We want to sell a small indoor quadcopter to people who have never flown one, mostly children and their parents. They will fly it into walls, lamps and each other, so it flies inside a cage that takes the knocks. After a tumble it should roll back onto its base by itself, ready to take off again. Better pilots should be able to take the cage off by hand, without tools, and fly without it.

Keep it under 20 g with the cage on, so that it does no harm when it hits someone. It goes into a gift box, so it can be no more than 105 mm across in any direction and 80 mm tall. I want 6 minutes of hovering on a charge, and it has to live through a 2 m fall onto a hard floor. Our 2.4 GHz handset and our USB charging lead carry over. The lead brings 5 V on a two-pin plug with 1.25 mm pitch, and people should be able to see when charging is done. It also needs its own on/off switch.

Plan for 100,000 a year. We're a toy moulder with hand assembly. Our moulds just open and shut, with no slides, and the assembly benches have soldering irons and small screwdrivers but nothing automatic.

The designer's answer:

**What 20 g and a 2 m fall ask for**

At the 20 g limit each of four rotors must hold up 0.020 × 9.81 / 4 = 49 mN in hover, and it needs a good deal more to climb and catch itself. A 2 m fall brings 0.020 × 9.81 × 2 = 0.39 J. Six minutes in the air sets the cell, and the box sets the cage.

**A cage that rolls back**

Separate guards round the propellers would be lighter, but a craft with flat guards stays on its back. A full ball rolls, but the box limits it to 80 mm, so its inside radius is 39.1 mm with a 0.9 mm wall. The propeller tips chosen below reach 39.5 mm from the centre, so they would hit it.

I therefore put a hemisphere of 47.5 mm radius over a flattened basket. The waist lies 23.5 mm above the floor, so the cage is 23.5 + 47.5 = 71 mm tall and 95 mm across its widest diagonal. The motors, cell and body hang low. Weighing the pieces by their heights puts the centre of mass near 20 mm, some 3 to 4 mm below the dome's centre, so the dome is unstable upside down and the craft rolls toward its base.

The ribs are 1.2 mm wide and 0.9 mm thick, in PA6 for its toughness. The propeller tips clear the dome by about 6.5 mm. Stopping the fall within that distance would take a mean force of 0.39 / 0.0065 = 60 N. But one rib yields at about 1.2 × 0.9² / 6 × 80 MPa = 13 N mm, or 60 N on an arm of 0.2 mm, so a fall onto a single rib will probably bend it further. The ribs must be thickened and their bending worked out before the drop test.

**A cage that comes off by hand**

Screws would need a tool, and hooks outside the thin bands would take the knocks of every tumble. Instead, eight ribbed pegs on the lower half press into eight holes in the upper half, and four ribbed feet under the body press into the lower half. The ribs stand 0.08 mm over their hole on the diameter. I estimate 10 N of grip for each, to be tested. Pulled straight, the eight pegs would hold about 80 N, so a nick at each end of the upper bands lets a fingernail lift one band at a time.

**Four rotors without gears**

The motors stand on a 34 mm square and carry 31 mm propellers, which leaves 3 mm between neighbouring discs. Gears would allow larger, slower propellers but add four gear pairs and shafts to hand assembly. Brushless motors would need a three-phase bridge each, where a brushed motor needs one transistor. I take bought coreless brushed motors, 6 mm across and 12 mm long, with the propeller pressed straight onto the 0.8 mm shaft.

A motor that runs at 60,000 rpm on 3.7 V gives about 0.59 mN m per amp. Hover takes about 0.15 mN m, or 0.25 A a motor. At 45,000 rpm and 0.25 mN m it needs 2.8 V against its own back voltage and 0.42 A × 2.2 ohm = 0.9 V for its winding: 3.7 V in all. Top speed is therefore there on a fresh cell and fades as the cell drains. I expect 65 to 80 mN a rotor at full throttle, to be tested.

The propellers are moulded in PA6, in two hands, with orange ones at the front so that the pilot sees which way it points. Three flats in the bore grip the shaft over about 2.8 mm. Most of the blade is 0.6 to 0.7 mm at its thickest, but the trailing edge is only 0.22 mm, so how well it fills is to be tested.

**A small cell for the hover**

Hover takes about 1 A for the motors and 40 mA for the electronics, or 3.9 W at 3.7 V. A 110 mAh cell holds 0.11 × 3.7 = 0.41 Wh, which lasts 6.3 minutes. A larger cell would last longer but take from the thrust margin and the mass limit. The cell can give 6.6 A for 10 s and its protection circuit opens at 6 A, against 4.4 A while all four rotors speed up.

It lies in a tub at the bottom of the body, which helps the craft to right itself. The tub has no cooling notches: four of them, 3 mm wide, would leave small areas of the pouch exposed, where something sharp could pierce it and start a fire. In hover the cell's own 0.2 ohm makes 1.04² × 0.2 = 0.22 W of heat, or 82 J in 6.3 minutes. At about 1 J per gram and kelvin that warms its 3.4 g by 24 K, even if no heat escapes. A 4 mm foam pad fills the 3.7 mm between cell and board and holds the cell down.

**Two shells that trap everything**

The body is an X with a round pod at each end, split at the height of the board. Both shells are PP with walls of mostly 0.8 mm, because the catches must flex. Each motor stands on a 0.5 mm ledge in the bottom shell, and a lip in the top shell lies 0.2 mm above it. Three ribs in the top shell squeeze the can by 0.1 to 0.14 mm each so that it can't turn: 0.6 mN m at a 3 mm radius is only 0.2 N.

Four 1.2 × 6 mm screws from below clamp the board between bosses. They sit 15.6 mm from the centre, well inboard of the pods at 24 mm, so a loop outside each pod, and one each at nose and tail, springs over a barb and keeps the seam shut there.

**Moulds that only open and shut**

At 100,000 a year every plastic piece is injection moulded. The cage's small windows lean toward one half of the mould and its large openings toward the other. In the bottom shell, steel rises from below through the eyes of the loops. The charging window and switch slot are notches in the rims, which the mould forms as it closes. The foam is die cut.

**Board, socket and wires**

One 0.8 mm FR4 board carries the controller, inertial sensor, radio and motor transistors. These are too small to solder by hand in such numbers, so the board has to come in with them fitted. The two-pin socket hangs under it and faces a window in the right flank, where a light shines until the cell is full. The slide switch faces a slot on the left, and its knob stands 1.3 mm out. A quarter wave at 2.4 GHz is 31 mm, so a thin wire antenna curls up under the crown.

Motor leads turn up a duct inside each pod, pass a fork in the board's arm and are soldered on its top face. Plugs would add mass and eight more contacts. No wire runs outside.

**Putting it together, and repairs**

The switch, socket, antenna and foam go onto the board first. Motors and cell are laid in the bottom shell, the board is lowered over them, and the leads are soldered from above. The top shell snaps on, four screws go in and the propellers are pressed on. The feet go into the lower cage, and the upper cage closes it. An owner can change propellers and cage. A motor or cell needs the body opened and a soldering iron.

**Check against the brief**

- Mass under 20 g: met as drawn. The budget is 16 g; the pieces add up to about 17.4 g, or 43 mN a rotor in hover. The board's chips aren't drawn and should add about half a gram, which leaves about 2 g for stronger, closer ribs and a larger cell.
- 105 mm across, 80 mm tall: met, at 95 mm and 71 mm.
- Six minutes of hover: not shown. The 6.3 minutes use the cell's whole nominal charge, and the chips' half gram takes them to about 6.1. A larger cell and tub must be worked out within the 20 g, then tested.
- Rolls back onto its base: the centre of mass is on the right side of the dome's centre, but carpet and furniture are to be tested.
- 2 m fall: not shown; to be tested once the ribs are thicker.
- Cage off without tools: provided for; grip to be tested.
- Handset: a 2.4 GHz radio is planned but not drawn, and the buyer must tell us the handset's protocol; link to be tested.
- Charging lead, charge light and switch: the switch is met. The socket has two pins at 1.25 mm, but the make and polarity of the lead's plug must be asked of the buyer. The light's LED isn't drawn yet.
- No slides, hand assembly: met, as long as the board comes in with its chips fitted.

Some weak spots remain. The cage's large openings are about 44 mm wide, so it protects the propellers but doesn't keep fingers out. That stays open: they need closer ribs that stop a child's finger but leave switch and socket in reach. Better pilots fly without the cage, so the controller must also start the propellers only on a command from the handset, never when the switch is turned on, and the box must carry a warning to keep fingers, hair and eyes away from them. Neither is in the model yet. How hard a blade strikes a finger is to be tested. The charging window leaves a gap of 1.7 mm under the socket, through which a pin could still reach the cell's taped end, so the window's sill must rise to the socket. Without notches the tub holds the cell's heat in, so its temperature is to be tested in flight and on charge. Propeller grip will vary with the moulding, around an estimated 25 N.

design.py (build123d, millimetres) builds the pieces and their assembly, and ends with product, the parts list, where each made piece names the folder of its shop programs. Its other words: bodies: what moves as one, the first standing still; joins: how the copies of a body hold; joints: a tree, each at 0 in the pose drawn; holds_by: the pair that keeps a setting, or hand, or load; stops: copies that meet at the end of a range; cables: drawn only; order: each copy with the way it comes from, and how far; show: about six seconds of the product at work; yearly: how many are made in a year; spec: the ratings, loads, sizes and flows of such a product; drives: what moves each axis; balances: it walks, flies, swims or balances.

FILE: design.py
"""Caged nano quadcopter: four coreless motors in a two-piece shell, standing in a two-piece roll cage."""
import functools
import math

from build123d import *


ON_BASE = (Align.CENTER, Align.CENTER, Align.MIN)
FROM_TOP = (Align.CENTER, Align.CENTER, Align.MAX)
DRAFT, SHUT_OFF = 1.5, 3  # on walls, and where the mould's steel shuts on steel

# Rotors: +x is forward; place, hand (1: anticlockwise from above) and the angle at which the blades stand
MOTOR_PITCH = 34
MOTOR_R = MOTOR_PITCH / math.sqrt(2)
ROTORS = {"front left": (45, -1, 136), "front right": (315, 1, 70), "rear right": (225, -1, 174), "rear left": (135, 1, 91)}

# Cage: a hemisphere over a flattened basket; each half is drawn from the waist
WAIST_Z = 23.5
CAGE_R = 47.5
KNEE_R, KNEE_ANGLE, BASE_R = 17, 43, 40  # the basket's profile: a tight arc from the waist, then a wide one
RIB_W, RIB_T = 1.2, 0.9
BAND_H = 2.1
ARCH_HALF = 22.7
ARCH_RISE = {1: 27.7, -1: 29.2}  # on the hemisphere, before the basket is flattened
CORNER, FORK_CORNER = 1.2, 2.4  # set-back of the rounded corners between ribs
HUB_R = 5.4
DIMPLE_D, DIMPLE_DEPTH, PIP_D = 4.4, 0.25, 1.8
EYELET_D = 0.9
RING_R = 23.5
LUG_R, LUG_SPREAD, LUG_D, LUG_H, LUG_BLEND = 44.8, 12, 4, 2, 1.4
NICK_L, NICK_H = 0.6, 0.7  # under each end of the upper bands, for a fingernail
LUG_CORE_D = 2
PEG_HOLE_D = 1.2
CUP_D, CUP_H = 6, 2.2
PEG_H, PEG_RIBS = 1.8, 6
FOOT_HOLE_D, FOOT_L, FOOT_RIBS = 2.2, 2.1, 8
KNURL_GRIP, KNURL_PLAY = 0.08, 0.1  # on the diameter, the ribs of a peg or foot stand into their hole (about 10 N each), and the land between them clears it

# Body shells, at their heights over the floor
WALL = 0.8
SEAM_Z = 18.6
WAIST_HALF = 10.7
ARM_HALF = 3.5
CROWN_Z, CROWN_R = 28.2, 62
TOP_DRAFT, SHOULDER_R = 3, 2.7
BELLY_Z, BELLY_R = 15.2, 1.8
POD_R, POD_NECK_R, POD_NECK_Z = 4.75, 3.85, 25
STEP_R, STEP_Z = 3.6, 26.3
COLLAR_R, COLLAR_Z, COLLAR_BORE = 2.5, 27.7, 3.5
BARREL_R, BARREL_Z = 4.3, 14.8
SLEEVE_R, SLEEVE_END_R, SLEEVE_Z = 3.85, 3.55, 9.3
DUCT_OFFSET, DUCT_D, DUCT_BEVEL = 2.9, 3.5, 1.8
ARM_PAD_R, ARM_PAD_D, ARM_PAD_H = 19.2, 4, 0.3
LEG_TOP, LEG_END, LEG_CORNER = (4.0, 4.6), (3.6, 4.0), 1.1
LEG_GROOVE_W, LEG_GROOVE_DEPTH = 1.8, 0.6
LEG_CORE = (1.6, 2.8)
TUB_L, TUB_W, TUB_Z, TUB_CORNER, TUB_EDGE = 18.4, 20.9, 7.6, 1.4, 0.6
TUB_DRAFT = 1
TUB_LEAD_IN = 0.4
WINDOW_W, WINDOW_TOP, WINDOW_LOW, WINDOW_CORNER = 5.1, 21, 13.5, 0.8
SLOT_W, SLOT_H = 13, 2.3
LIGHT_R, LIGHT_SLOT = 19.2, (1.3, 3.6)
VENT_R, VENT_D = 10, 1
LOOP_GAP, LOOP_T, LOOP_H, LOOP_BAR, LOOP_POST = 0.15, 0.95, 3, 1.2, 1.1
POD_LOOP_W, NOSE_LOOP_W = 5.6, 7.4
BARB, BARB_PLAY = 0.35, 0.2  # a loop springs over its barb with about 7 N, at 4% strain
SCREW_R, SCREW_D, SCREW_L, SCREW_HEAD = 15.6, 1.2, 6, (2.3, 1)
PILOT_D, PILOT_DEPTH, CLEAR_D, BOSS_D = 0.95, 5.9, 1.5, 2.9
SEAT_Z, SEAT_D = 17, 2.6

# Coreless motor 0612, drawn from the underside of its cap
CAN_D, CAN_L, CAN_T = 6, 12, 0.3
CAN_PLAY, CAN_END_PLAY, LEDGE = 0.1, 0.2, 0.5  # it stands on a ledge in the bottom shell, and the top shell's lip lies just over it
MOTOR_Z = STEP_Z - WALL - CAN_END_PLAY - CAN_L
CAN_GRIP, GRIP_RIB_ANGLES, GRIP_RIB_R, GRIP_RIB_Z = 0.2, (0, 105, 255), 0.6, 21.5
SHAFT_D, SHAFT_OUT = 0.8, 5.3
NOSE_D, NOSE_H, TUBE_Z = 2, 0.6, 3.6
BUSH_D, BUSH_L = 1.6, 1.2
MAGNET_D, MAGNET_L = 4.2, 7
COIL_D, COIL_T, COIL_Z, COIL_L = 5.1, 0.3, 2.6, 8.4
CAP_T, COMMUTATOR_D = 1, 1.3
LEAD_D, LEAD_SPREAD = 0.5, 0.6
WINDING_OHMS = 2.2

# Propeller, drawn from the plane of its blades
PROP_D, PROP_Z = 31, 31
PROP_BALL_D, PROP_NOSE = 3.1, 2.7
PROP_STEM_D, PROP_STEM, PROP_NECK = 2.6, 3.6, 1.4
PROP_BORE, PROP_FLATS = 0.9, 0.73  # three flats in the bore grip the shaft; about 25 N press it on or pull it off
BLADE = [(0.7, 1, 35, 0.8), (2.5, 1.5, 32, 0.75), (4.5, 2.05, 29, 0.7), (6.5, 2.45, 25, 0.66), (8.5, 2.7, 21.5, 0.64), (10.4, 2.72, 18.5, 0.62),
         (12, 2.5, 16.5, 0.62), (13.3, 2.13, 15, 0.6), (14.3, 1.65, 14, 0.58), (15, 1.12, 13.5, 0.5), (PROP_D / 2, 0.5, 13, 0.3)]
AEROFOIL = [(-0.72, 0.72), (-0.3, 0.97), (0.25, 1), (0.68, 0.93), (0.92, 0.55)]  # place from the trailing (-1) to the leading edge (1), share of the thickness
TRAILING_EDGE, CAMBER = 0.22, 0.04

# Flight board and what hangs on it
BOARD_T, BOARD_PLAY, BOARD_CORNER = 0.8, 0.2, 0.4
BOARD_TOP = SEAM_Z + BOARD_T
FORK_HALF, FORK_DEPTH, FORK_PLAY = 1.5, 1, 0.15  # each arm ends in a fork, which centres the board on the motor and shuts its leads in
BOARD_REACH = MOTOR_R - math.sqrt((CAN_D / 2 + FORK_PLAY) ** 2 - FORK_HALF**2)
MOTOR_PAD_R, MOTOR_PAD_SPREAD = 17.8, 1.55
CELL_PAD, CELL_PAD_HOLE, CELL_LEAD_D = (5.5, -9.1), 0.9, 1  # 26 AWG
ANTENNA_PAD, ANTENNA_HOLE, ANTENNA_D, ANTENNA_Z = (-8.4, 3.4), 0.6, 0.5, 23.5
ANTENNA_BENDS = [(-3, 7), (5, 4.5), (5, -2), (-1, -3)]
SOCKET, SOCKET_PITCH, SOCKET_PIN = (4.25, 4.2, 3.4), 1.25, 0.32  # Molex PicoBlade 53261-0271
SOCKET_FACE, SOCKET_TAIL = 10, 1
SOCKET_TAB, SOCKET_TAB_BACK = (1.7, 2.8, 2), 0.4  # a soldered hold-down on each side of the mouth
SWITCH, KNOB, SWITCH_TRAVEL = (6.7, 2.6, 1.4), (1.3, 2.5, 0.8), 1.5  # MK-12C02 with the long knob, which stands 1.3 out of the flank
SWITCH_Y, SWITCH_PEGS, SWITCH_HOLE = 8.2, 3, 0.9
CELL, CELL_EDGE = (16, 19, 6.5), 1  # pouch cell 651618; its protection circuit is folded onto the seal and adds 1 to the length. Its full thickness stays below the socket
CELL_HEAD_L, CELL_HEAD_H, CELL_TAPE = 4, 4.5, 6  # the low end with the 3 mm seal and the circuit, which alone lies under the socket, and how far the tape reaches
CELL_Z = TUB_Z + WALL
FOAM, FOAM_CORNER = (15, 15, 4), 1  # drawn at its free thickness; the cell squeezes it by 0.3, and by a third over the board's parts
FOAM_Y = SOCKET[1] - SOCKET_FACE + FOAM[1] / 2  # it butts on the socket's back, and so keeps the pouch's shoulder off it


def slope(degrees):
    return math.tan(math.radians(degrees))


def polar(r, angle, z=0, across=0):
    """A point at radius r on the ray at that angle, moved sideways by across."""
    return Vector(r, across, z).rotate(Axis.Z, angle)


def arms(r):
    """Four places on the diagonals, each with its x pointing outward."""
    return PolarLocations(r, 4, start_angle=45)


# ---------------------------------------------------------------- cage

MID_R = CAGE_R - RIB_T / 2
KNEE_CENTRE = Vector(CAGE_R - KNEE_R, 0)
BASE_CENTRE = KNEE_CENTRE + Vector(KNEE_R - BASE_R, 0).rotate(Axis.Z, -KNEE_ANGLE)
LUG_ANGLES = [45 + 90 * k + side * LUG_SPREAD for k in range(4) for side in (-1, 1)]


@functools.cache
def dome(way, inset=0):
    """The solid under the upper (way 1) or over the lower (way -1) half's surface."""
    r = CAGE_R - inset
    with BuildPart() as solid:
        with BuildSketch(Plane.XZ):
            with BuildLine():
                if way > 0:
                    CenterArc((0, 0), r, 0, 90)
                    Polyline((0, r), (0, 0), (r, 0))
                else:
                    CenterArc(KNEE_CENTRE, KNEE_R - inset, 0, -KNEE_ANGLE)
                    base = CenterArc(BASE_CENTRE, BASE_R - inset, -KNEE_ANGLE, KNEE_ANGLE - 82)
                    Polyline(base @ 1, (0, (base @ 1).Y), (0, 0), (r, 0))
            make_face()
        revolve(axis=Axis.Z)
    return solid.part


def on_sphere(y, z):
    return Vector(math.sqrt(MID_R**2 - y * y - z * z), y, z)


def draped(p, way):
    """A point of the hemisphere as it is (way 1), or let down onto the basket (way -1)."""
    if way > 0:
        return p
    r = math.hypot(p.X, p.Y)
    knee = r > KNEE_CENTRE.X + (KNEE_R - RIB_T / 2) * math.cos(math.radians(KNEE_ANGLE))
    centre, radius = (KNEE_CENTRE, KNEE_R) if knee else (BASE_CENTRE, BASE_R)
    depth = math.sqrt(max((radius - RIB_T / 2) ** 2 - (r - centre.X) ** 2, 0)) - centre.Y
    return Vector(p.X, p.Y, -math.copysign(depth, p.Z))


def arch_size(way, side):
    """Half width and rise of an arch's outer (side 1) or inner (side -1) edge."""
    rise = ARCH_RISE[way]
    stretch = (draped(on_sphere(0, rise + 0.5), way) - draped(on_sphere(0, rise - 0.5), way)).length
    return ARCH_HALF + side * RIB_W / 2 * math.cos(math.asin(ARCH_HALF / MID_R)), rise + side * RIB_W / 2 / stretch


def cutter(sides, eye, look):
    """A tapered plug through an outline of several sides, whose gaps are closed by rounded corners.
    The wall at each point aims at eye(point); the plug's ends are square to look."""
    wires = []
    for level in (min(p.dot(look) for side in sides for p in side) - 2, CAGE_R + 1):
        edges = [Edge.make_spline([p + (p - eye(p)) * ((level - p.dot(look)) / (p - eye(p)).dot(look)) for p in side], parameters=list(range(len(side)))) for side in sides]
        ring = []
        for a, b in zip(edges, edges[1:] + edges[:1]):
            pull = (b @ 0 - a @ 1).length * 0.4
            ring += [a, Edge.make_bezier(a @ 1, a @ 1 + (a % 1) * pull, b @ 0 - (b % 0) * pull, b @ 0)]
        wires.append(Wire(ring))
    return Solid.make_loft(wires, ruled=True)


@functools.cache
def windows(way):
    """The eight windows between the ribs. Their walls all lean toward the mould's cavity."""
    half, rise = arch_size(way, 1)
    w = RIB_W / 2
    crest = HUB_R if way > 0 else RING_R + w
    crest_z = math.sqrt(MID_R**2 - crest**2)
    band_z = BAND_H / abs(draped(on_sphere(0, 1), way).Z)
    first, last = math.acos(w / half), math.asin(band_z / rise)
    arch = [on_sphere(half * math.cos(t), rise * math.sin(t)) for t in (first + (last - first) * k / 12 for k in range(13))]

    def rib(z):
        return on_sphere(-w, z).rotate(Axis.Z, 45)

    def level(z, angle):
        return on_sphere(0, z).rotate(Axis.Z, angle)

    def eye(p):
        inward = (MID_R - math.hypot(p.X, p.Y)) / (MID_R - crest)
        return polar(HUB_R + 3 + inward * (crest - HUB_R), 22.5, inward * (crest - HUB_R) * 1.8)

    sides = [
        Edge.make_three_point_arc(on_sphere(w, crest_z), on_sphere(w, (crest_z + rise) / 2), arch[0]),
        Edge.make_spline(arch),
        Edge.make_three_point_arc(arch[-1], level(band_z, 37), rib(band_z)),
        Edge.make_three_point_arc(rib(band_z), rib(rise), rib(crest_z)),
        Edge.make_three_point_arc(rib(crest_z), level(crest_z, 22.5), on_sphere(w, crest_z)),
    ]
    backs = [CORNER, FORK_CORNER if way > 0 else CORNER * 1.4, CORNER, CORNER, CORNER]
    outline = []
    for side, start, end in zip(sides, backs, backs[1:] + backs[:1]):
        run = side.length - start - end
        outline.append([draped(side.position_at(start + run * k / 10, position_mode=PositionMode.LENGTH), way) for k in range(11)])
    one = cutter(outline, eye, polar(1, 22.5, way * 1.1).normalized())
    return [c.rotate(Axis.Z, 90 * k) for c in (one, one.mirror(Plane.XZ)) for k in range(4)]


@functools.cache
def openings(way):
    """The four large openings under the arches. Their walls lean toward the mould's core."""
    half, rise = arch_size(way, -1)
    sides = [[draped(on_sphere(half * math.cos(t), rise * math.sin(t)), way) for t in (math.radians(start + 8 * k) for k in range(13))] for start in (-13, 97)]
    one = cutter(sides, lambda p: Vector(0 if way > 0 else CAGE_R / 2, 0, 0), Vector(1, 0, 0))
    return [one.rotate(Axis.Z, 90 * k) for k in range(4)]


@functools.cache
def lug_columns(way, height):
    """The outlines of the eight joint bosses, each blended into its band, drawn from the waist with the shut-off angle."""
    edge = LUG_D / 2 + LUG_BLEND
    band = math.sqrt((CAGE_R - RIB_T - LUG_BLEND) ** 2 - edge**2) - LUG_R + RIB_T / 3  # the blend starts here, and runs out within the band's wall
    with BuildPart() as column:
        for z in (0, height):
            half = LUG_D / 2 + (z - LUG_H) * slope(SHUT_OFF)
            with BuildSketch(Plane.XY.offset(way * z)):
                with BuildLine():
                    ThreePointArc((0, half), (-half, 0), (0, -half))
                    Line((0, -half), (band, -half))
                    blend = TangentArc((band, -half), (band + edge - half, -edge), tangent=(1, 0))
                    Polyline(blend @ 1, (LUG_D, -edge), (LUG_D, half), (0, half))
                make_face()
        loft(ruled=True)
    one = column.part.translate((LUG_R, 0, 0)).rotate(Axis.Z, 45 + LUG_SPREAD)
    return [c.rotate(Axis.Z, 90 * k) for c in (one, one.mirror(Plane.XZ)) for k in range(4)]


@functools.cache
def lugs(way):
    """The eight joint bosses inside the waist bands."""
    with BuildPart() as bosses:
        add(lug_columns(way, LUG_H))
        add(dome(way, RIB_T / 2), mode=Mode.INTERSECT)
    return bosses.part


@functools.cache
def nicks():
    """Notches at the seam, in which a fingernail levers the bands apart right beside their pegs."""
    half = arch_size(1, -1)[0] + NICK_L
    with BuildPart() as notches:
        for angle in (0, 90):
            with BuildSketch(Plane.YZ.rotated((0, 0, angle))):
                Trapezoid(2 * half + NICK_H * 1.2, NICK_H, 60, align=(Align.CENTER, Align.MIN))
            extrude(amount=CAGE_R, both=True)
    return notches.part


def lug_places(z=0):
    return Locations(*[polar(LUG_R, a, z) for a in LUG_ANGLES])


@functools.cache
def hub_marks():
    """The dimple round the gate on the hub, and the eyelet in the left fork."""
    with BuildPart() as marks:
        with Locations((0, 0, CAGE_R - DIMPLE_DEPTH)):
            Cone(DIMPLE_D / 2 - 0.5, DIMPLE_D / 2 + 1.5, 4 * DIMPLE_DEPTH, align=ON_BASE)
            Cylinder(PIP_D / 2, 4 * DIMPLE_DEPTH, align=ON_BASE, mode=Mode.SUBTRACT)
        with Locations(on_sphere(0, ARCH_RISE[1] + 0.5).rotate(Axis.Z, 90)):
            Cone(EYELET_D / 2 - 0.2, EYELET_D / 2 + 0.2, 4)
    return marks.part


@functools.cache
def peg_holes():
    with BuildPart() as holes:
        with lug_places():
            Cylinder(PEG_HOLE_D / 2, LUG_H, align=ON_BASE)
            Cone(PEG_HOLE_D / 2 + 0.3, PEG_HOLE_D / 2, 0.3, align=ON_BASE)
    return holes.part


def make_upper_cage():
    with BuildPart() as cage:
        add(dome(1))
        add(dome(1, RIB_T), mode=Mode.SUBTRACT)
        for gap in windows(1) + openings(1):
            add(gap, mode=Mode.SUBTRACT)
        add(hub_marks(), mode=Mode.SUBTRACT)
        add(lugs(1))
        add(nicks(), mode=Mode.SUBTRACT)
        add(peg_holes(), mode=Mode.SUBTRACT)
    return cage.part


@functools.cache
def ring_opening():
    with BuildPart() as opening:
        with Locations((0, 0, RIB_T - WAIST_Z)):
            Cone(RING_R - RIB_W / 2 + 0.3, RING_R - RIB_W / 2 - 0.3, 12)
    return opening.part


@functools.cache
def cups():
    """Four round pads on the base ring, which take the feet."""
    with BuildPart() as pads:
        with Locations((0, 0, -WAIST_Z)), arms(MOTOR_R):
            Cylinder(CUP_D / 2, CUP_H, align=ON_BASE)
        fillet(pads.edges().group_by(Axis.Z)[0], 0.3)
    return pads.part


@functools.cache
def foot_holes():
    with BuildPart() as holes:
        with Locations((0, 0, CUP_H - WAIST_Z)), arms(MOTOR_R):
            Cylinder(FOOT_HOLE_D / 2, CUP_H, align=FROM_TOP)
            Cone(FOOT_HOLE_D / 2, FOOT_HOLE_D / 2 + 0.3, 0.3, align=FROM_TOP)
    return holes.part


@functools.cache
def knurled_pin(hole_d, length, ribs):
    """A pin with a straight knurl and a lead-in, for a hole of that size."""
    crest, root, lead_in = (hole_d + KNURL_GRIP) / 2, (hole_d - KNURL_PLAY) / 2, 0.3
    with BuildPart() as pin:
        with BuildSketch():
            Polygon(*[polar(root if k % 2 else crest, 180 * k / ribs) for k in range(2 * ribs)], align=None)
        extrude(amount=length)
        Cone(crest - lead_in + length, crest - lead_in, length, align=ON_BASE, mode=Mode.INTERSECT)
    return pin.part


@functools.cache
def pegs():
    """The pegs that join the two halves."""
    with BuildPart() as pins:
        with lug_places():
            add(knurled_pin(PEG_HOLE_D, PEG_H, PEG_RIBS))
    return pins.part


@functools.cache
def lug_cores():
    """Cores out the undersides of the bosses."""
    with BuildPart() as cores:
        with lug_places(-WALL):
            Cone(LUG_CORE_D / 2 + 0.1, LUG_CORE_D / 2, BAND_H - WALL, align=FROM_TOP)
    return cores.part


def make_lower_cage():
    with BuildPart() as cage:
        add(dome(-1))
        add(dome(-1, RIB_T), mode=Mode.SUBTRACT)
        add(ring_opening(), mode=Mode.SUBTRACT)
        for gap in windows(-1) + openings(-1):
            add(gap, mode=Mode.SUBTRACT)
        add(lugs(-1))
        add(lug_cores(), mode=Mode.SUBTRACT)
        add(pegs())
        add(cups())
        add(foot_holes(), mode=Mode.SUBTRACT)
    return cage.part


# ---------------------------------------------------------------- body shells

FLANK_R = (WAIST_HALF - ARM_HALF * math.sqrt(2)) / (math.sqrt(2) - 1)  # the hollow flank runs into both arms


def cross(inset, reach):
    """The X of the body seen from above: hollow flanks between straight arms."""
    half, root = ARM_HALF - inset, ARM_HALF + FLANK_R
    with BuildSketch() as plan:
        with BuildLine():
            for a in (45, 135, 225, 315):
                Polyline(polar(root, a, across=-half), polar(reach, a, across=-half), polar(reach, a, across=half), polar(root, a, across=half))
                ThreePointArc(polar(root, a, across=half), polar(WAIST_HALF - inset, a + 45), polar(root, a + 90, across=-half))
        make_face()
    return plan.sketch


def flank_edges(part, z):
    """The edges along the flanks at the far side from the seam."""
    cap = max((f for f in part.faces() if abs(f.center().Z - SEAM_Z) > 0.6 * abs(z - SEAM_Z)), key=lambda f: f.area)
    return [e for e in cap.edges() if math.hypot(e.center().X, e.center().Y) < MOTOR_R - 1]


@functools.cache
def top_pod(inset):
    """A motor pod of the top shell, outside or (inset by the wall) inside."""
    bore = (CAN_D + CAN_PLAY) / 2
    with BuildPart() as pod:
        with BuildSketch(Plane.XZ):
            with BuildLine():
                neck = (bore, POD_NECK_Z - 1) if inset else (POD_NECK_R, POD_NECK_Z)
                foot = (POD_R - inset, SEAM_Z)
                TangentArc(foot, neck, tangent=(-slope(DRAFT), 1))
                if inset:
                    Polyline(neck, (bore, STEP_Z - inset), (0, STEP_Z - inset), (0, SEAM_Z), foot)
                else:
                    Polyline(neck, (STEP_R, POD_NECK_Z + 0.2), (STEP_R - 0.04, STEP_Z - 0.4))
                    RadiusArc((STEP_R - 0.04, STEP_Z - 0.4), (STEP_R - 0.45, STEP_Z), -0.42)
                    Polyline((STEP_R - 0.45, STEP_Z), (COLLAR_R, STEP_Z), (COLLAR_R - 0.05, COLLAR_Z - 0.2), (COLLAR_R - 0.2, COLLAR_Z), (0, COLLAR_Z), (0, SEAM_Z), foot)
            make_face()
        revolve(axis=Axis.Z)
        if inset:  # crush ribs that grip the can
            height = STEP_Z - GRIP_RIB_Z
            with Locations(*[polar((CAN_D - CAN_GRIP) / 2 + GRIP_RIB_R, angle, GRIP_RIB_Z) for angle in GRIP_RIB_ANGLES]):
                Cone(GRIP_RIB_R, GRIP_RIB_R + height * slope(0.6), height, align=ON_BASE, mode=Mode.SUBTRACT)
    return pod.part


@functools.cache
def top_form(inset=0):
    """The top shell as one solid, or (inset by the wall) the room in it."""
    with BuildPart() as form:
        with BuildSketch(Plane.XY.offset(SEAM_Z)):
            add(cross(inset, MOTOR_R - 0.5))
        extrude(amount=CROWN_Z - SEAM_Z + 1, taper=TOP_DRAFT)
        with Locations((0, 0, CROWN_Z - CROWN_R)):
            Sphere(CROWN_R - inset, rotation=(90, 0, 0), mode=Mode.INTERSECT)
        fillet(flank_edges(form.part, CROWN_Z), SHOULDER_R - inset)
        with arms(MOTOR_R):
            add(top_pod(inset))
    return form.part


@functools.cache
def top_room():
    """The room in the top shell, round four bosses that press on the board and take the screws."""
    height = CROWN_Z - BOARD_TOP
    with BuildPart() as room:
        add(top_form(WALL))
        with Locations((0, 0, BOARD_TOP)), arms(SCREW_R):
            Cone(BOSS_D / 2, BOSS_D / 2 + height * slope(0.6), height, align=ON_BASE, mode=Mode.SUBTRACT)
            Cone(PILOT_D / 2, PILOT_D / 2 - PILOT_DEPTH * slope(0.6), PILOT_DEPTH, align=ON_BASE)
            Cone(PILOT_D / 2 + 0.2, PILOT_D / 2 - 0.1, 0.45, align=ON_BASE)
    return room.part


def catches(profile, trim):
    """A profile (distance from the wall, height) swept along the wall at each of the six catches: outside the pods, at the nose and at the tail.
    Each is narrower than its loop by trim on both sides."""
    kinds = [(POD_R, 1, POD_LOOP_W, arms(MOTOR_R).locations), (FLANK_R, -1, NOSE_LOOP_W, [Rot(Z=a) * Pos(-WAIST_HALF - FLANK_R, 0) for a in (0, 180)])]
    solids = []
    for r, way, width, places in kinds:
        angle = math.degrees((width - 2 * trim) / (r + way * LOOP_T / 2))
        with BuildPart() as one:
            with BuildSketch(Plane.XZ.rotated((0, 0, -angle / 2))):
                with BuildLine():
                    Polyline(*[(r + way * out, z) for out, z in profile], close=True)
                make_face()
            revolve(axis=Axis.Z, revolution_arc=angle)
        solids += [place * one.part for place in places]
    return solids


EYE_TOP = SEAM_Z + LOOP_H - LOOP_BAR
BARB_TIP, BARB_TOP, BARB_TRIM = LOOP_GAP + BARB, EYE_TOP - BARB_PLAY, LOOP_POST + 0.2
BARB_PROFILE = [(-0.5, SEAM_Z), (0.05, SEAM_Z), (BARB_TIP, BARB_TOP - 0.5), (BARB_TIP, BARB_TOP), (-0.5, BARB_TOP)]  # a ramp below, a square shoulder above
LOOP_OUT = LOOP_GAP + LOOP_T
LOOP_PROFILE = [(-0.7, SEAM_Z - 2.5), (LOOP_OUT - 0.1, SEAM_Z - 1.4), (LOOP_OUT, SEAM_Z), (LOOP_OUT - 0.1, SEAM_Z + LOOP_H), (LOOP_GAP + 0.3, SEAM_Z + LOOP_H),
                (LOOP_GAP + 0.04, SEAM_Z + LOOP_H - 0.5), (LOOP_GAP, SEAM_Z), (-0.7, SEAM_Z)]
EYE_PROFILE = [(-1, BELLY_Z), (2, BELLY_Z), (2, EYE_TOP), (-1, EYE_TOP)]


def rim_notch(side, width, z, corner):
    """A notch from the seam to height z, through the left (side 1) or right (side -1) flank."""
    with BuildPart() as notch:
        with BuildSketch(Plane.XZ.offset(-side * (TUB_W / 2 - 2 * WALL))) as mouth:
            end = width / 2 - abs(z - SEAM_Z) * slope(SHUT_OFF)
            Polygon((-width / 2, SEAM_Z), (width / 2, SEAM_Z), (end, z), (-end, z), align=None)
            fillet([v for v in mouth.vertices() if abs(v.Y - z) < 0.01], corner)
        extrude(amount=4.5, dir=(0, side, 0))
    return notch.part


@functools.cache
def top_notches():
    """The head of the charging window, and the slot for the switch."""
    return [rim_notch(-1, WINDOW_W, WINDOW_TOP, WINDOW_CORNER), rim_notch(1, SLOT_W, SEAM_Z + SLOT_H, WINDOW_CORNER)]


@functools.cache
def top_holes():
    """Bores for the propeller hubs, a light slot at each pod and two vents."""
    with BuildPart() as holes:
        with BuildSketch(Plane.XY.offset(SEAM_Z + 3.5)):
            with arms(MOTOR_R):
                Circle(COLLAR_BORE / 2)
            with arms(LIGHT_R):
                RectangleRounded(*LIGHT_SLOT, 0.4)
            with PolarLocations(VENT_R, 2, start_angle=45):
                Circle(VENT_D / 2)
        extrude(amount=CROWN_Z - SEAM_Z)
    return holes.part


def make_top_shell():
    with BuildPart() as shell:
        add(top_form())
        add(catches(BARB_PROFILE, BARB_TRIM))
        add(top_room(), mode=Mode.SUBTRACT)
        add(top_notches(), mode=Mode.SUBTRACT)
        add(top_holes(), mode=Mode.SUBTRACT)
    return shell.part


@functools.cache
def bottom_pod(inset):
    """A motor sleeve of the bottom shell with its lead duct and leg, outside or (inset by the wall) inside."""
    bore = (CAN_D + CAN_PLAY) / 2
    floor, duct = SLEEVE_Z + inset, DUCT_D / 2 - inset
    with BuildPart() as pod:
        with BuildSketch(Plane.XZ):
            with BuildLine():
                rim = (POD_R - inset, SEAM_Z)
                neck = (bore + 0.05, BARREL_Z + 0.3) if inset else (BARREL_R, BARREL_Z)
                TangentArc(rim, neck, tangent=(-slope(DRAFT), -1))
                if inset:  # the motor stands on a ledge; below it is room for the leads
                    Polyline(neck, (bore, MOTOR_Z), (bore - LEDGE, MOTOR_Z), (bore - LEDGE - 0.1, floor), (0, floor), (0, SEAM_Z), rim)
                else:
                    shoulder = RadiusArc(neck, (SLEEVE_R, BARREL_Z - 0.6), 1)
                    Polyline(shoulder @ 1, (SLEEVE_END_R, floor + 0.6), (SLEEVE_END_R - 0.6, floor), (0, floor), (0, SEAM_Z), rim)
            make_face()
        revolve(axis=Axis.Z)
        knee = SLEEVE_Z + DUCT_BEVEL + inset / 2
        for x, z, r in ((DUCT_BEVEL - DUCT_OFFSET, floor + 0.1, duct), (-DUCT_OFFSET, knee, duct), (-DUCT_OFFSET, SEAM_Z, duct + 0.2)):
            with BuildSketch(Plane((x, 0, z))):
                Circle(r)
        loft(ruled=True)
        if inset:
            for z, draft in ((floor, 0), (CUP_H + inset, 0.4)):
                with BuildSketch(Plane((-LEG_GROOVE_DEPTH / 2, 0, z))):
                    RectangleRounded(LEG_CORE[0] - draft, LEG_CORE[1] - draft, 0.5)
            loft()
        else:
            for z, size in ((SLEEVE_Z, LEG_TOP), (CUP_H, LEG_END)):
                with BuildSketch(Plane.XY.offset(z)):
                    RectangleRounded(*size, LEG_CORNER)
            loft()
            for z, size, draft in ((SLEEVE_Z, LEG_TOP, 0.2), (CUP_H, LEG_END, 0)):  # the groove down the leg's outer side
                with BuildSketch(Plane((size[0] / 2, 0, z))):
                    RectangleRounded(2 * LEG_GROOVE_DEPTH, LEG_GROOVE_W - draft, 0.3)
            loft(mode=Mode.SUBTRACT)
            with Locations((ARM_PAD_R - MOTOR_R, 0, BELLY_Z - ARM_PAD_H)):
                Cone(ARM_PAD_D / 2 - ARM_PAD_H, ARM_PAD_D / 2 + ARM_PAD_H, 2 * ARM_PAD_H, align=ON_BASE)
            with Locations(Location((0, 0, CUP_H), (180, 0, 0))):
                add(knurled_pin(FOOT_HOLE_D, FOOT_L, FOOT_RIBS))
    return pod.part


@functools.cache
def bottom_form(inset=0):
    """The bottom shell as one solid, or (inset by the wall) the room in it."""
    with BuildPart() as tub:
        with BuildSketch(Plane.XY.offset(TUB_Z + inset)):
            RectangleRounded(TUB_L - 2 * inset, TUB_W - 2 * inset, TUB_CORNER - inset)
        extrude(amount=SEAM_Z - TUB_Z - inset, taper=-TUB_DRAFT)
        fillet(tub.faces().sort_by(Axis.Z)[0].edges(), TUB_EDGE / 2 if inset else TUB_EDGE)
    with BuildPart() as form:
        with BuildSketch(Plane.XY.offset(SEAM_Z)):
            add(cross(inset, MOTOR_R - 1.5))
        extrude(amount=BELLY_Z + inset - SEAM_Z, taper=DRAFT)
        fillet([e for e in form.faces().sort_by(Axis.Z)[0].edges() if math.hypot(e.center().X, e.center().Y) < MOTOR_R - 2], BELLY_R - inset)
        add(tub.part)
        with arms(MOTOR_R):
            add(bottom_pod(inset))
    return form.part


@functools.cache
def bottom_room():
    """The room in the bottom shell, round four bosses that carry the board. The tub's mouth is flared for the cell."""
    with BuildPart() as room:
        add(bottom_form(WALL))
        for z, flare in ((BELLY_Z, 0), (BELLY_Z + WALL + TUB_LEAD_IN, TUB_LEAD_IN * 2)):
            with BuildSketch(Plane.XY.offset(z)):
                RectangleRounded(TUB_L - 2 * WALL + 2 * flare, TUB_W - 2 * WALL + flare / 2, TUB_CORNER - WALL + flare / 2)
        loft()
        with Locations((0, 0, BELLY_Z)), arms(SCREW_R):
            Cone(SEAT_D / 2 + WALL + 0.1, SEAT_D / 2 + WALL - 0.2, SEAT_Z + WALL - BELLY_Z, align=ON_BASE, mode=Mode.SUBTRACT)
            Cone(BOSS_D / 2 + 0.2, BOSS_D / 2, SEAM_Z - BELLY_Z, align=ON_BASE, mode=Mode.SUBTRACT)
    return room.part


@functools.cache
def screw_holes():
    """Counterbored holes for the four body screws."""
    with BuildPart() as holes:
        with Locations((0, 0, SEAT_Z)), arms(SCREW_R):
            Cone(SEAT_D / 2 + 0.1, SEAT_D / 2, 3, align=FROM_TOP)
            Cylinder(CLEAR_D / 2, SEAM_Z - SEAT_Z, align=ON_BASE)
    return holes.part


@functools.cache
def loops():
    """The loops that spring over the top shell's barbs."""
    return [blank - eye for blank, eye in zip(catches(LOOP_PROFILE, 0), catches(EYE_PROFILE, LOOP_POST))]


@functools.cache
def socket_window():
    return rim_notch(-1, WINDOW_W, WINDOW_LOW, 2 * WINDOW_CORNER)


def make_bottom_shell():
    with BuildPart() as shell:
        add(bottom_form())
        add(loops())
        add(bottom_room(), mode=Mode.SUBTRACT)
        add(screw_holes(), mode=Mode.SUBTRACT)
        add(socket_window(), mode=Mode.SUBTRACT)
    return shell.part


# ---------------------------------------------------------------- propellers

def camber_point(half, angle, place):
    """A point on a blade section's middle line, from the trailing (-1) to the leading edge (1)."""
    return Vector(half * place, half * (place * slope(angle) + 2 * CAMBER * (1 - place**2)))


@functools.cache
def blade():
    """A twisted aerofoil with a round nose and a fine trailing edge, which thins toward its tip."""
    with BuildPart() as one:
        for r, half, angle, thickness in BLADE:
            depths = [(-1, TRAILING_EDGE), *[(place, share * thickness) for place, share in AEROFOIL]]
            back, face = ([camber_point(half, angle, place) + Vector(0, side * depth / 2) for place, depth in depths] for side in (1, -1))
            with BuildSketch(Plane.YZ.offset(r)):
                with BuildLine():
                    points = [*back, camber_point(half, angle, 1), *reversed(face)]
                    add(Edge.make_spline(points, parameters=list(range(len(points)))))
                    Line(face[0], back[0])
                make_face()
        loft()
    return one.part


def make_propeller_ccw():
    ball, stem = PROP_BALL_D / 2, PROP_STEM_D / 2
    with BuildPart() as propeller:
        with BuildSketch(Plane.XZ):
            with BuildLine():
                RadiusArc((0, PROP_NOSE), (ball, PROP_NOSE - ball), ball)
                waist = Line((ball, PROP_NOSE - ball), (ball, 0.9 - PROP_NECK))
                TangentArc(waist @ 1, (stem, -PROP_NECK), tangent=(0, -1))
                Polyline((stem, -PROP_NECK), (stem - 0.04, -PROP_STEM), (0, -PROP_STEM), (0, PROP_NOSE))
            make_face()
        revolve(axis=Axis.Z)
        with PolarLocations(0, 2):
            add(blade())
        with BuildSketch(Plane.XY.offset(-PROP_STEM)):
            Circle(PROP_BORE / 2)
            RegularPolygon(PROP_FLATS / 2, 3, major_radius=False, mode=Mode.INTERSECT)
        extrude(amount=MOTOR_Z + CAN_L + SHAFT_OUT - PROP_Z + PROP_STEM, mode=Mode.SUBTRACT)
        with Locations((0, 0, -PROP_STEM)):
            Cone(PROP_BORE / 2 + 0.2, PROP_FLATS / 2 - 0.05, 0.4, align=ON_BASE, mode=Mode.SUBTRACT)
    return propeller.part


def make_propeller_cw():
    with BuildPart() as propeller:
        add(make_propeller_ccw())
        mirror(about=Plane.XZ, mode=Mode.REPLACE)
    return propeller.part


# ---------------------------------------------------------------- motor 0612 (bought)

def crimp_places():
    return PolarLocations(CAN_D / 2 - CAN_T, 4, start_angle=45)


def make_motor_can():
    """The drawn steel can, with its bearing tube and the four crimps that hold the cap."""
    with BuildPart() as can:
        Cylinder(CAN_D / 2, CAN_L, align=ON_BASE)
        chamfer(can.edges().sort_by(Axis.Z)[-1], CAN_T)
        Cylinder(CAN_D / 2 - CAN_T, CAN_L - 2 * CAN_T, align=ON_BASE, mode=Mode.SUBTRACT)
        with Locations((0, 0, TUBE_Z)):
            Cylinder(NOSE_D / 2, CAN_L + NOSE_H - TUBE_Z, align=ON_BASE)
        Cylinder(BUSH_D / 2, CAN_L + NOSE_H, align=ON_BASE, mode=Mode.SUBTRACT)
        with crimp_places():
            Box(CAN_T, 0.8, CAN_T, align=ON_BASE)
    return can.part


def make_motor_bush():
    with BuildPart() as bush:
        Cylinder(BUSH_D / 2, BUSH_L, align=ON_BASE)
        Hole(SHAFT_D / 2 + 0.015)
    return bush.part


def make_motor_magnet():
    with BuildPart() as magnet:
        Cylinder(MAGNET_D / 2, MAGNET_L, align=ON_BASE)
        Hole(NOSE_D / 2)
    return magnet.part


def make_motor_cap():
    """The end cap: thrust seat for the shaft, and two brushes on their posts."""
    with BuildPart() as cap:
        Cylinder(CAN_D / 2 - CAN_T, CAP_T, align=ON_BASE)
        with crimp_places():
            Box(CAN_T, 0.8, CAN_T, align=ON_BASE, mode=Mode.SUBTRACT)
        with Locations((0, 0, CAP_T)), PolarLocations(COMMUTATOR_D / 2 + 0.07, 2):
            with Locations((0, 0.7, 0.3)):
                Box(0.1, 2.2, 0.5, align=ON_BASE)
            with Locations((0.2, 1.7, 0)):
                Box(0.7, 0.7, 0.9, align=ON_BASE)
    return cap.part


def make_motor_shaft():
    """The shaft, with the commutator and the disc that carries the winding."""
    with BuildPart() as shaft:
        with Locations((0, 0, CAP_T)):
            Cylinder(SHAFT_D / 2, CAN_L + SHAFT_OUT - CAP_T, align=ON_BASE)
        chamfer(shaft.edges().filter_by(GeomType.CIRCLE), 0.1)
        with Locations((0, 0, COIL_Z)):
            Cylinder(COMMUTATOR_D / 2, COIL_Z - CAP_T - 0.2, align=FROM_TOP)
            Cylinder(COIL_D / 2 - COIL_T, TUBE_Z - COIL_Z - 0.1, align=ON_BASE)
    return shaft.part


def make_motor_winding():
    with BuildPart() as winding:
        Cylinder(COIL_D / 2, COIL_L, align=ON_BASE)
        Hole(COIL_D / 2 - COIL_T)
    return winding.part


# ---------------------------------------------------------------- board, supply and small parts

def motor_pad(arm, side, z=0):
    return polar(MOTOR_PAD_R, arm, z, side * MOTOR_PAD_SPREAD)


def board_outline():
    fork = (FORK_HALF**2 + FORK_DEPTH**2) / (2 * FORK_DEPTH)
    with BuildSketch() as outline:
        add(cross(WALL + BOARD_PLAY, BOARD_REACH))
        fillet([v for v in outline.vertices() if math.hypot(v.X, v.Y) > BOARD_REACH], BOARD_CORNER)
        with arms(BOARD_REACH - FORK_DEPTH + fork):
            Circle(fork, mode=Mode.SUBTRACT)
    return outline.sketch


def make_flight_board():
    """The bare board, with its holes for screws, cell leads, antenna and switch."""
    with BuildPart() as board:
        with BuildSketch():
            add(board_outline())
            with arms(SCREW_R):
                Circle(CLEAR_D / 2, mode=Mode.SUBTRACT)
            with Locations(CELL_PAD, (-CELL_PAD[0], CELL_PAD[1])):
                Circle(CELL_PAD_HOLE / 2, mode=Mode.SUBTRACT)
            with Locations(ANTENNA_PAD):
                Circle(ANTENNA_HOLE / 2, mode=Mode.SUBTRACT)
            with Locations((0, SWITCH_Y)), GridLocations(SWITCH_PEGS, 0, 2, 1):
                Circle(SWITCH_HOLE / 2, mode=Mode.SUBTRACT)
        extrude(amount=BOARD_T)
    return board.part


def make_charging_socket():
    """Lies under the board, its mouth toward -y; drawn from the mouth's upper edge. Two hold-downs take the plug's side loads off the pins."""
    w, depth, h = SOCKET
    backward = (Align.CENTER, Align.MIN, Align.MAX)
    with BuildPart() as socket:
        Box(w, depth, h, align=backward)
        with Locations((0, 0, -h / 2)):
            Box(w - 1, 2 * (depth - 1), h - 1, mode=Mode.SUBTRACT)
        with Locations((0, 2, -h)):  # window for the plug's latch
            Box(w - 2.4, 1.2, 0.5, align=ON_BASE, mode=Mode.SUBTRACT)
        with Locations((0, SOCKET_TAB_BACK, 0)), GridLocations(w + SOCKET_TAB[0], 0, 2, 1):
            Box(*SOCKET_TAB, align=backward)
        with GridLocations(SOCKET_PITCH, 0, 2, 1):
            with Locations((0, 1, -h / 2 + 0.4)):
                Box(SOCKET_PIN, depth - 2, SOCKET_PIN, align=(Align.CENTER, Align.MIN, Align.CENTER))
            with Locations((0, depth, 0)):
                Box(SOCKET_PIN, SOCKET_TAIL, SOCKET_PIN, align=backward)
    return socket.part


def make_switch_case():
    """The slide switch's case, with its two locating pegs and three terminals."""
    with BuildPart() as case:
        Box(*SWITCH, align=ON_BASE)
        with Locations((0, SWITCH[1] / 2, SWITCH[2] / 2)):
            Box(KNOB[0] + SWITCH_TRAVEL, SWITCH[1], KNOB[2] + 0.1, mode=Mode.SUBTRACT)
        with GridLocations(SWITCH_PEGS, 0, 2, 1):
            Cylinder(SWITCH_HOLE / 2 - 0.05, 0.5, align=FROM_TOP)
        with Locations(*[(k * SWITCH_TRAVEL, -SWITCH[1] / 2) for k in (1.5, -0.5, -1.5)]):
            Box(0.4, 2, 0.15, align=ON_BASE)
    return case.part


def make_switch_knob():
    """The slide switch's slider."""
    with BuildPart() as knob:
        Box(KNOB[0], KNOB[1] + SWITCH[1] / 2, KNOB[2], align=(Align.CENTER, Align.MIN, Align.CENTER))
        chamfer(knob.edges().filter_by(Axis.Z).group_by(Axis.Y)[-1], 0.2)
    return knob.part


def make_antenna():
    """A quarter wave at 2.4 GHz, curled under the crown."""
    with BuildPart() as antenna:
        with BuildLine():
            FilletPolyline((*ANTENNA_PAD, SEAM_Z), *[(*p, ANTENNA_Z) for p in (ANTENNA_PAD, *ANTENNA_BENDS)], radius=2)
        with BuildSketch(Plane((*ANTENNA_PAD, SEAM_Z))):
            Circle(ANTENNA_D / 2)
        sweep()
    return antenna.part


def make_cell():
    """The foil pouch, drawn from the middle of the whole cell's underside."""
    with BuildPart() as pouch:
        with Locations((0, CELL_TAPE / 2, 0)):
            Box(CELL[0], CELL[1] - CELL_TAPE, CELL[2], align=ON_BASE)
        fillet(pouch.edges().group_by(Axis.Y)[1] + pouch.edges().group_by(Axis.Y)[2], CELL_EDGE)
    return pouch.part


def make_cell_head():
    """The cell's taped end, with its tabs and protection circuit."""
    with BuildPart() as head:
        with Locations((0, CELL_HEAD_L - CELL[1] / 2, 0)):
            Box(CELL[0], CELL_TAPE - CELL_HEAD_L, CELL[2], align=(Align.CENTER, Align.MIN, Align.MIN))
        fillet(head.edges().group_by(Axis.Y)[0] + head.edges().group_by(Axis.Y)[1], CELL_EDGE)
        with BuildSketch(Plane.XZ.offset(CELL[1] / 2)):
            RectangleRounded(CELL[0], CELL_HEAD_H, CELL_EDGE, align=(Align.CENTER, Align.MIN))
        extrude(amount=-CELL_TAPE)
    return head.part


def make_foam_pad():
    """Sticks under the board, over its parts and joints; it covers the pouch's whole face and presses it into the tub."""
    with BuildPart() as pad:
        with BuildSketch():
            RectangleRounded(FOAM[0], FOAM[1], FOAM_CORNER)
        extrude(amount=FOAM[2])
    return pad.part


def make_screw():
    """Cross-head tapping screw, drawn from under its head."""
    with BuildPart() as screw:
        Cylinder(SCREW_HEAD[0] / 2, SCREW_HEAD[1], align=ON_BASE)
        fillet(screw.edges().sort_by(Axis.Z)[-1], 0.4)
        with Locations((0, 0, SCREW_HEAD[1])), PolarLocations(0, 2, angular_range=180):
            Box(SCREW_D, 0.3, 0.6, align=FROM_TOP, mode=Mode.SUBTRACT)
        Cylinder(SCREW_D / 2, SCREW_L - 0.8 * SCREW_D, align=FROM_TOP)
        with Locations((0, 0, -SCREW_L)):
            Cone(0.1, SCREW_D / 2, 0.8 * SCREW_D, align=ON_BASE)
    return screw.part

if __name__ == "__main__":
    cw, ccw = make_propeller_cw(), make_propeller_ccw()
    can, bush, magnet, cap, shaft, winding = make_motor_can(), make_motor_bush(), make_motor_magnet(), make_motor_cap(), make_motor_shaft(), make_motor_winding()
    screw = make_screw()
    prop_at = {name: Location(polar(MOTOR_R, arm, PROP_Z), (0, 0, angle)) for name, (arm, _, angle) in ROTORS.items()}
    motors = [Location(polar(MOTOR_R, arm, MOTOR_Z), (0, 0, arm)) for arm, _, _ in ROTORS.values()]
    assembly = Compound(children=[
        Location((0, 0, WAIST_Z)) * make_lower_cage(),  # Lower cage-1
        Location((0, 0, WAIST_Z)) * make_upper_cage(),  # Upper cage-1
        Location((0, 0, 0)) * make_top_shell(),  # Top shell-1
        Location((0, 0, 0)) * make_bottom_shell(),  # Bottom shell-1
        prop_at["front left"] * cw,  # Front propeller CW-1
        prop_at["front right"] * ccw,  # Front propeller CCW-1
        prop_at["rear right"] * cw,  # Rear propeller CW-1
        prop_at["rear left"] * ccw,  # Rear propeller CCW-1
        *[at * can for at in motors],  # Motor can
        *[at * Pos(Z=z) * bush for at in motors for z in (TUBE_Z, CAN_L + NOSE_H - BUSH_L)],  # Motor bush
        *[at * Pos(Z=TUBE_Z) * magnet for at in motors],  # Motor magnet
        *[at * cap for at in motors],  # Motor cap
        *[at * shaft for at in motors],  # Motor shaft
        *[at * Pos(Z=COIL_Z) * winding for at in motors],  # Motor winding
        Location((0, 0, SEAM_Z)) * make_flight_board(),  # Flight board-1
        Location((0, -SOCKET_FACE, SEAM_Z)) * make_charging_socket(),  # Charging socket-1
        Location((0, SWITCH_Y, BOARD_TOP)) * make_switch_case(),  # Power switch-1
        Location((-SWITCH_TRAVEL / 2, SWITCH_Y, BOARD_TOP + SWITCH[2] / 2)) * make_switch_knob(),  # Switch knob-1
        Location((0, 0, 0)) * make_antenna(),  # Antenna-1
        Location((0, 0, CELL_Z)) * make_cell(),  # Cell-1
        Location((0, 0, CELL_Z)) * make_cell_head(),  # Cell head-1
        Location((0, FOAM_Y, SEAM_Z - FOAM[2])) * make_foam_pad(),  # Foam pad-1
        *[Location(polar(SCREW_R, arm, SEAT_Z), (180, 0, 0)) * screw for arm, _, _ in ROTORS.values()],  # Body screw
    ])


def motor_lead(arm, side, colour):
    """Out of the cap, round under the motor, up the duct and through the board's fork, and over onto its pad on the board's top face."""
    duct = MOTOR_R - CAN_D / 2 - 0.4
    down, up, inward = [0, 0, -1], [0, 0, 1], list(polar(-1, arm))
    loop = 1.8
    across = side * LEAD_SPREAD / 2
    fork, pad = polar(duct, arm, BOARD_TOP + LEAD_D / 2, across), motor_pad(arm, side, BOARD_TOP + LEAD_D / 2)
    bow = (fork + pad) / 2 + Vector(0, 0, (pad - fork).length / 2)
    way = [(polar(duct + 2 * loop, arm, MOTOR_Z, across), down), (polar(duct + loop, arm, MOTOR_Z - loop - 0.3, across), inward),
           (polar(duct, arm, MOTOR_Z, across), up), (fork, up), (bow, list((pad - fork).normalized())), (pad, down)]
    return {"d": LEAD_D, "finish": f"{colour} plastic", "through": [["frame", list(p), heading] for p, heading in way]}


def cell_lead(side, colour):
    """Across the cell's head under the socket and up through the board: long enough to be threaded before the board is lowered."""
    x, y = side * CELL_PAD[0], CELL_PAD[1]
    lane, z, bend = y + (0.8 - 0.6 * side) * CELL_LEAD_D, CELL_Z + CELL_HEAD_H + CELL_LEAD_D / 2, 4 * CELL_LEAD_D
    across, up = [side, 0, 0], [0, 0, 1]
    way = [((-x, lane, z), across), ((x - side * bend, lane, z), across), ((x, y, SEAM_Z), up)]
    return {"d": CELL_LEAD_D, "finish": f"{colour} rubber", "through": [["frame", list(p), heading] for p, heading in way]}


PROPELLERS = ["Front propeller CW-1", "Front propeller CCW-1", "Rear propeller CW-1", "Rear propeller CCW-1"]
MOTOR = f"coreless DC motor 0612, 3.7 V 2.2 W, 60000 rpm, {WINDING_OHMS} ohm, with leads"
POWER_SWITCH = "slide switch MK-12C02-G025, 12 V 50 mA"
CELL_MAH, CELL_C, CELL_BURST_C = 110, 30, 60
LIPO = f"lithium polymer cell 651618, 3.7 V {CELL_MAH} mAh {CELL_C}C ({CELL_BURST_C}C for 10 s), with protection circuit (6 A, 2.4 V) and 26 AWG leads"
BLACK, ORANGE = "#1c1c1c plastic", "#fb9a50 plastic"
TOP_SPEED = 45000 * 6  # degrees a second, at the rated torque; hover takes 43 mN and 0.15 mN m a rotor, full throttle gives 65 to 80 mN


def motor_parts(n):
    return [f"Motor {part}-{n}" for part in ("can", "magnet", "cap", "shaft", "winding")] + [f"Motor bush-{2 * n - 1}", f"Motor bush-{2 * n}"]


def spin(turns, seconds):
    return {"move": {name: hand * 360 * turns for name, (_, hand, _) in ROTORS.items()}, "seconds": seconds, "steady": True}


product = {
    "name": "Caged nano quadcopter",
    "yearly": 100000,
    "pieces": {
        "Lower cage": {"folder": "lower_cage", "material": "PA6", "finish": BLACK},
        "Upper cage": {"folder": "upper_cage", "material": "PA6", "finish": BLACK},
        "Top shell": {"folder": "top_shell", "material": "PP", "finish": BLACK},
        "Bottom shell": {"folder": "bottom_shell", "material": "PP", "finish": BLACK},
        "Front propeller CW": {"folder": "propeller_cw", "material": "PA6", "finish": ORANGE},
        "Front propeller CCW": {"folder": "propeller_ccw", "material": "PA6", "finish": ORANGE},
        "Rear propeller CW": {"folder": "propeller_cw", "material": "PA6", "finish": BLACK},
        "Rear propeller CCW": {"folder": "propeller_ccw", "material": "PA6", "finish": BLACK},
        "Flight board": {"folder": "flight_board", "material": "FR4", "finish": "#2b2a22 plastic"},
        "Foam pad": {"folder": "foam_pad", "material": "foam", "finish": "black rubber"},  # matt black EVA foam
        "Motor can": {"bought": MOTOR, "material": "steel", "finish": "nickel", "grams": 0.5},
        "Motor bush": {"bought": MOTOR, "material": "bronze", "finish": "bronze", "grams": 0.01},
        "Motor magnet": {"bought": MOTOR, "material": "NdFeB", "finish": "dark grey paint", "grams": 0.5},
        "Motor cap": {"bought": MOTOR, "material": "PA6", "finish": "white plastic", "grams": 0.03},
        "Motor shaft": {"bought": MOTOR, "material": "steel", "finish": "steel", "grams": 0.08},
        "Motor winding": {"bought": MOTOR, "material": "copper", "finish": "copper", "grams": 0.17},
        "Charging socket": {"bought": "socket Molex PicoBlade 53261-0271, 2 pins, 1 A", "material": "PA6", "finish": "#ece6c8 plastic", "grams": 0.1},
        "Power switch": {"bought": POWER_SWITCH, "material": "steel", "finish": "nickel", "grams": 0.07},
        "Switch knob": {"bought": POWER_SWITCH, "material": "PA6", "finish": "black plastic", "grams": 0.01},
        "Antenna": {"bought": "insulated wire antenna 2.4 GHz, 30 mm", "material": "copper", "finish": "white plastic", "grams": 0.02},
        "Cell": {"bought": LIPO, "material": "plastic laminate", "finish": "#c4c7cc plastic", "grams": 2.9},
        "Cell head": {"bought": LIPO, "material": "PET", "finish": "#d9a91c plastic", "grams": 0.5},
        "Body screw": {"bought": f"TAPPING {SCREW_D}x{SCREW_L}"},
    },
    "bodies": {"frame": ["Lower cage-1"],
               **{f"{name} rotor": [PROPELLERS[n - 1], f"Motor shaft-{n}", f"Motor winding-{n}"] for n, name in enumerate(ROTORS, 1)},
               "knob": ["Switch knob-1"]},
    "joins": [["Upper cage-1", "Lower cage-1", "press"], ["Bottom shell-1", "Lower cage-1", "press"], ["Bottom shell-1", "Top shell-1", "snap"],
              *[[f"Motor can-{n}", "Top shell-1", "press"] for n in range(1, 5)],
              *[[PROPELLERS[n - 1], f"Motor shaft-{n}", "press"] for n in range(1, 5)],
              *[[part, "Flight board-1", "solder"] for part in ("Charging socket-1", "Power switch-1", "Antenna-1")],
              ["Foam pad-1", "Flight board-1", "glue"]],  # by its self-adhesive back
    "joints": [*[{"name": name, "type": "hinge", "on": "frame", "moves": f"{name} rotor", "at": list(polar(MOTOR_R, arm, PROP_Z)), "axis": [0, 0, 1]} for name, (arm, _, _) in ROTORS.items()],
               {"name": "power", "type": "slide", "on": "frame", "moves": "knob", "at": [0, SWITCH_Y, BOARD_TOP + SWITCH[2] / 2], "axis": [1, 0, 0], "range": [0, SWITCH_TRAVEL],
                "holds_by": ["Switch knob-1", "Power switch-1"]}],
    "stops": [{"joint": "power", "at": at, "between": ["Switch knob-1", "Power switch-1"]} for at in (0, SWITCH_TRAVEL)],
    "drives": [{"joint": name, "by": [f"Motor can-{n}", f"Motor shaft-{n}"], "rated": 0.00025, "peak": 0.0006, "speed": TOP_SPEED} for n, name in enumerate(ROTORS, 1)],
    "balances": True,  # it flies
    # Supply rails
    #   +BATT  3.7 V; 1 A in hover, 2.5 A at full throttle, 4.4 A for 0.1 s while all four rotors speed up: the cell (3.3 A, 6.6 A for 10 s, about 0.2 ohm),
    #          through its protection circuit (opens at 6 A) and its red and black leads. Four stalled motors on a full cell draw 5.4 A, which leads and copper bear.
    #   +VSW   3.7 V (2.8 V at the 4.4 A peak), the same currents: +BATT through the transistor Q5, which the slide switch opens. The switch is the stop: it cuts motors and logic.
    #   +2V5   2.5 V, 40 mA: regulator U4, which holds while +VSW is over 2.55 V, for the controller U1, the inertial sensor U2 and the radio U3 with its wire antenna.
    #   VBUS   5 V, 0.1 A: a USB lead in the socket J1, for the charger U5. The LED D9 shines out of the socket's window until the cell is full,
    #          and U1 blinks it for a flat cell or a blocked rotor. Q6 joins it to U5 only while the lead brings 5 V.
    # Motors 1 to 4: 0.3 A in hover, 0.6 A at full throttle and 1.1 A while speeding up (1.6 A if stalled at full duty);
    # they lie between +VSW and the low-side switches Q1 to Q4 (5 A), each by its own two leads.
    # U1 reads each motor's current on its shunt (R17 to R20) and holds it to 1.1 A, less if +VSW sinks under 2.7 V.
    # A motor that still draws its stall current after 0.3 s is blocked: U1 stops all four, and the winding is then 25 K warmer.
    # They have no brakes or encoders; the loop closes on U2. As in all craft of this size, the leads have no plugs: they are soldered on the board's top face while it is open.
    "cables": [*[motor_lead(arm, side, colour) for arm, hand, _ in ROTORS.values() for side, colour in zip((1, -1), ("red", "blue") if hand < 0 else ("white", "black"))],
               cell_lead(1, "red"), cell_lead(-1, "black")],
    "order": [
        {"group": "electronics", "steps": [
            {"put": ["Flight board-1"]},
            {"put": ["Power switch-1", "Switch knob-1"], "from": [0, 0, 1], "travel": 10},
            {"put": ["Charging socket-1"], "from": [0, 0, -1], "travel": 10},
            {"put": ["Antenna-1"], "from": [0, 0, 1], "travel": 10},
            {"put": ["Foam pad-1"], "from": [0, 0, -1], "travel": 10}]},
        {"group": "craft", "steps": [
            {"put": ["Bottom shell-1"]},
            *[{"put": motor_parts(n), "from": [0, 0, 1], "travel": 20} for n in range(1, 5)],  # each with its leads laid up the open duct
            {"put": ["Cell-1", "Cell head-1"], "from": [0, 0, 1], "travel": 20},
            {"put": ["@electronics"], "from": [0, 0, 1], "travel": 20},  # then the motor leads are soldered from above, and the cell's last
            {"put": ["Top shell-1"], "from": [0, 0, 1], "travel": 20},
            {"put": [f"Body screw-{n}" for n in range(1, 5)], "from": [0, 0, -1], "travel": 25},
            {"put": PROPELLERS, "from": [0, 0, 1], "travel": 10}]},
        {"put": ["Lower cage-1"]},
        {"put": ["@craft"], "from": [0, 0, 1], "travel": 30},
        {"put": ["Upper cage-1"], "from": [0, 0, 1], "travel": 20}],
    "show": [{"move": {"power": SWITCH_TRAVEL}, "seconds": 0.6}, {"light": True, "seconds": 0.4}, spin(1, 1.2), spin(4, 1.5), spin(12, 2.5)],
    "spec": {"grams": 16, "volts": 3.7, "watts": 3.9, "run_hours": 0.1},
}
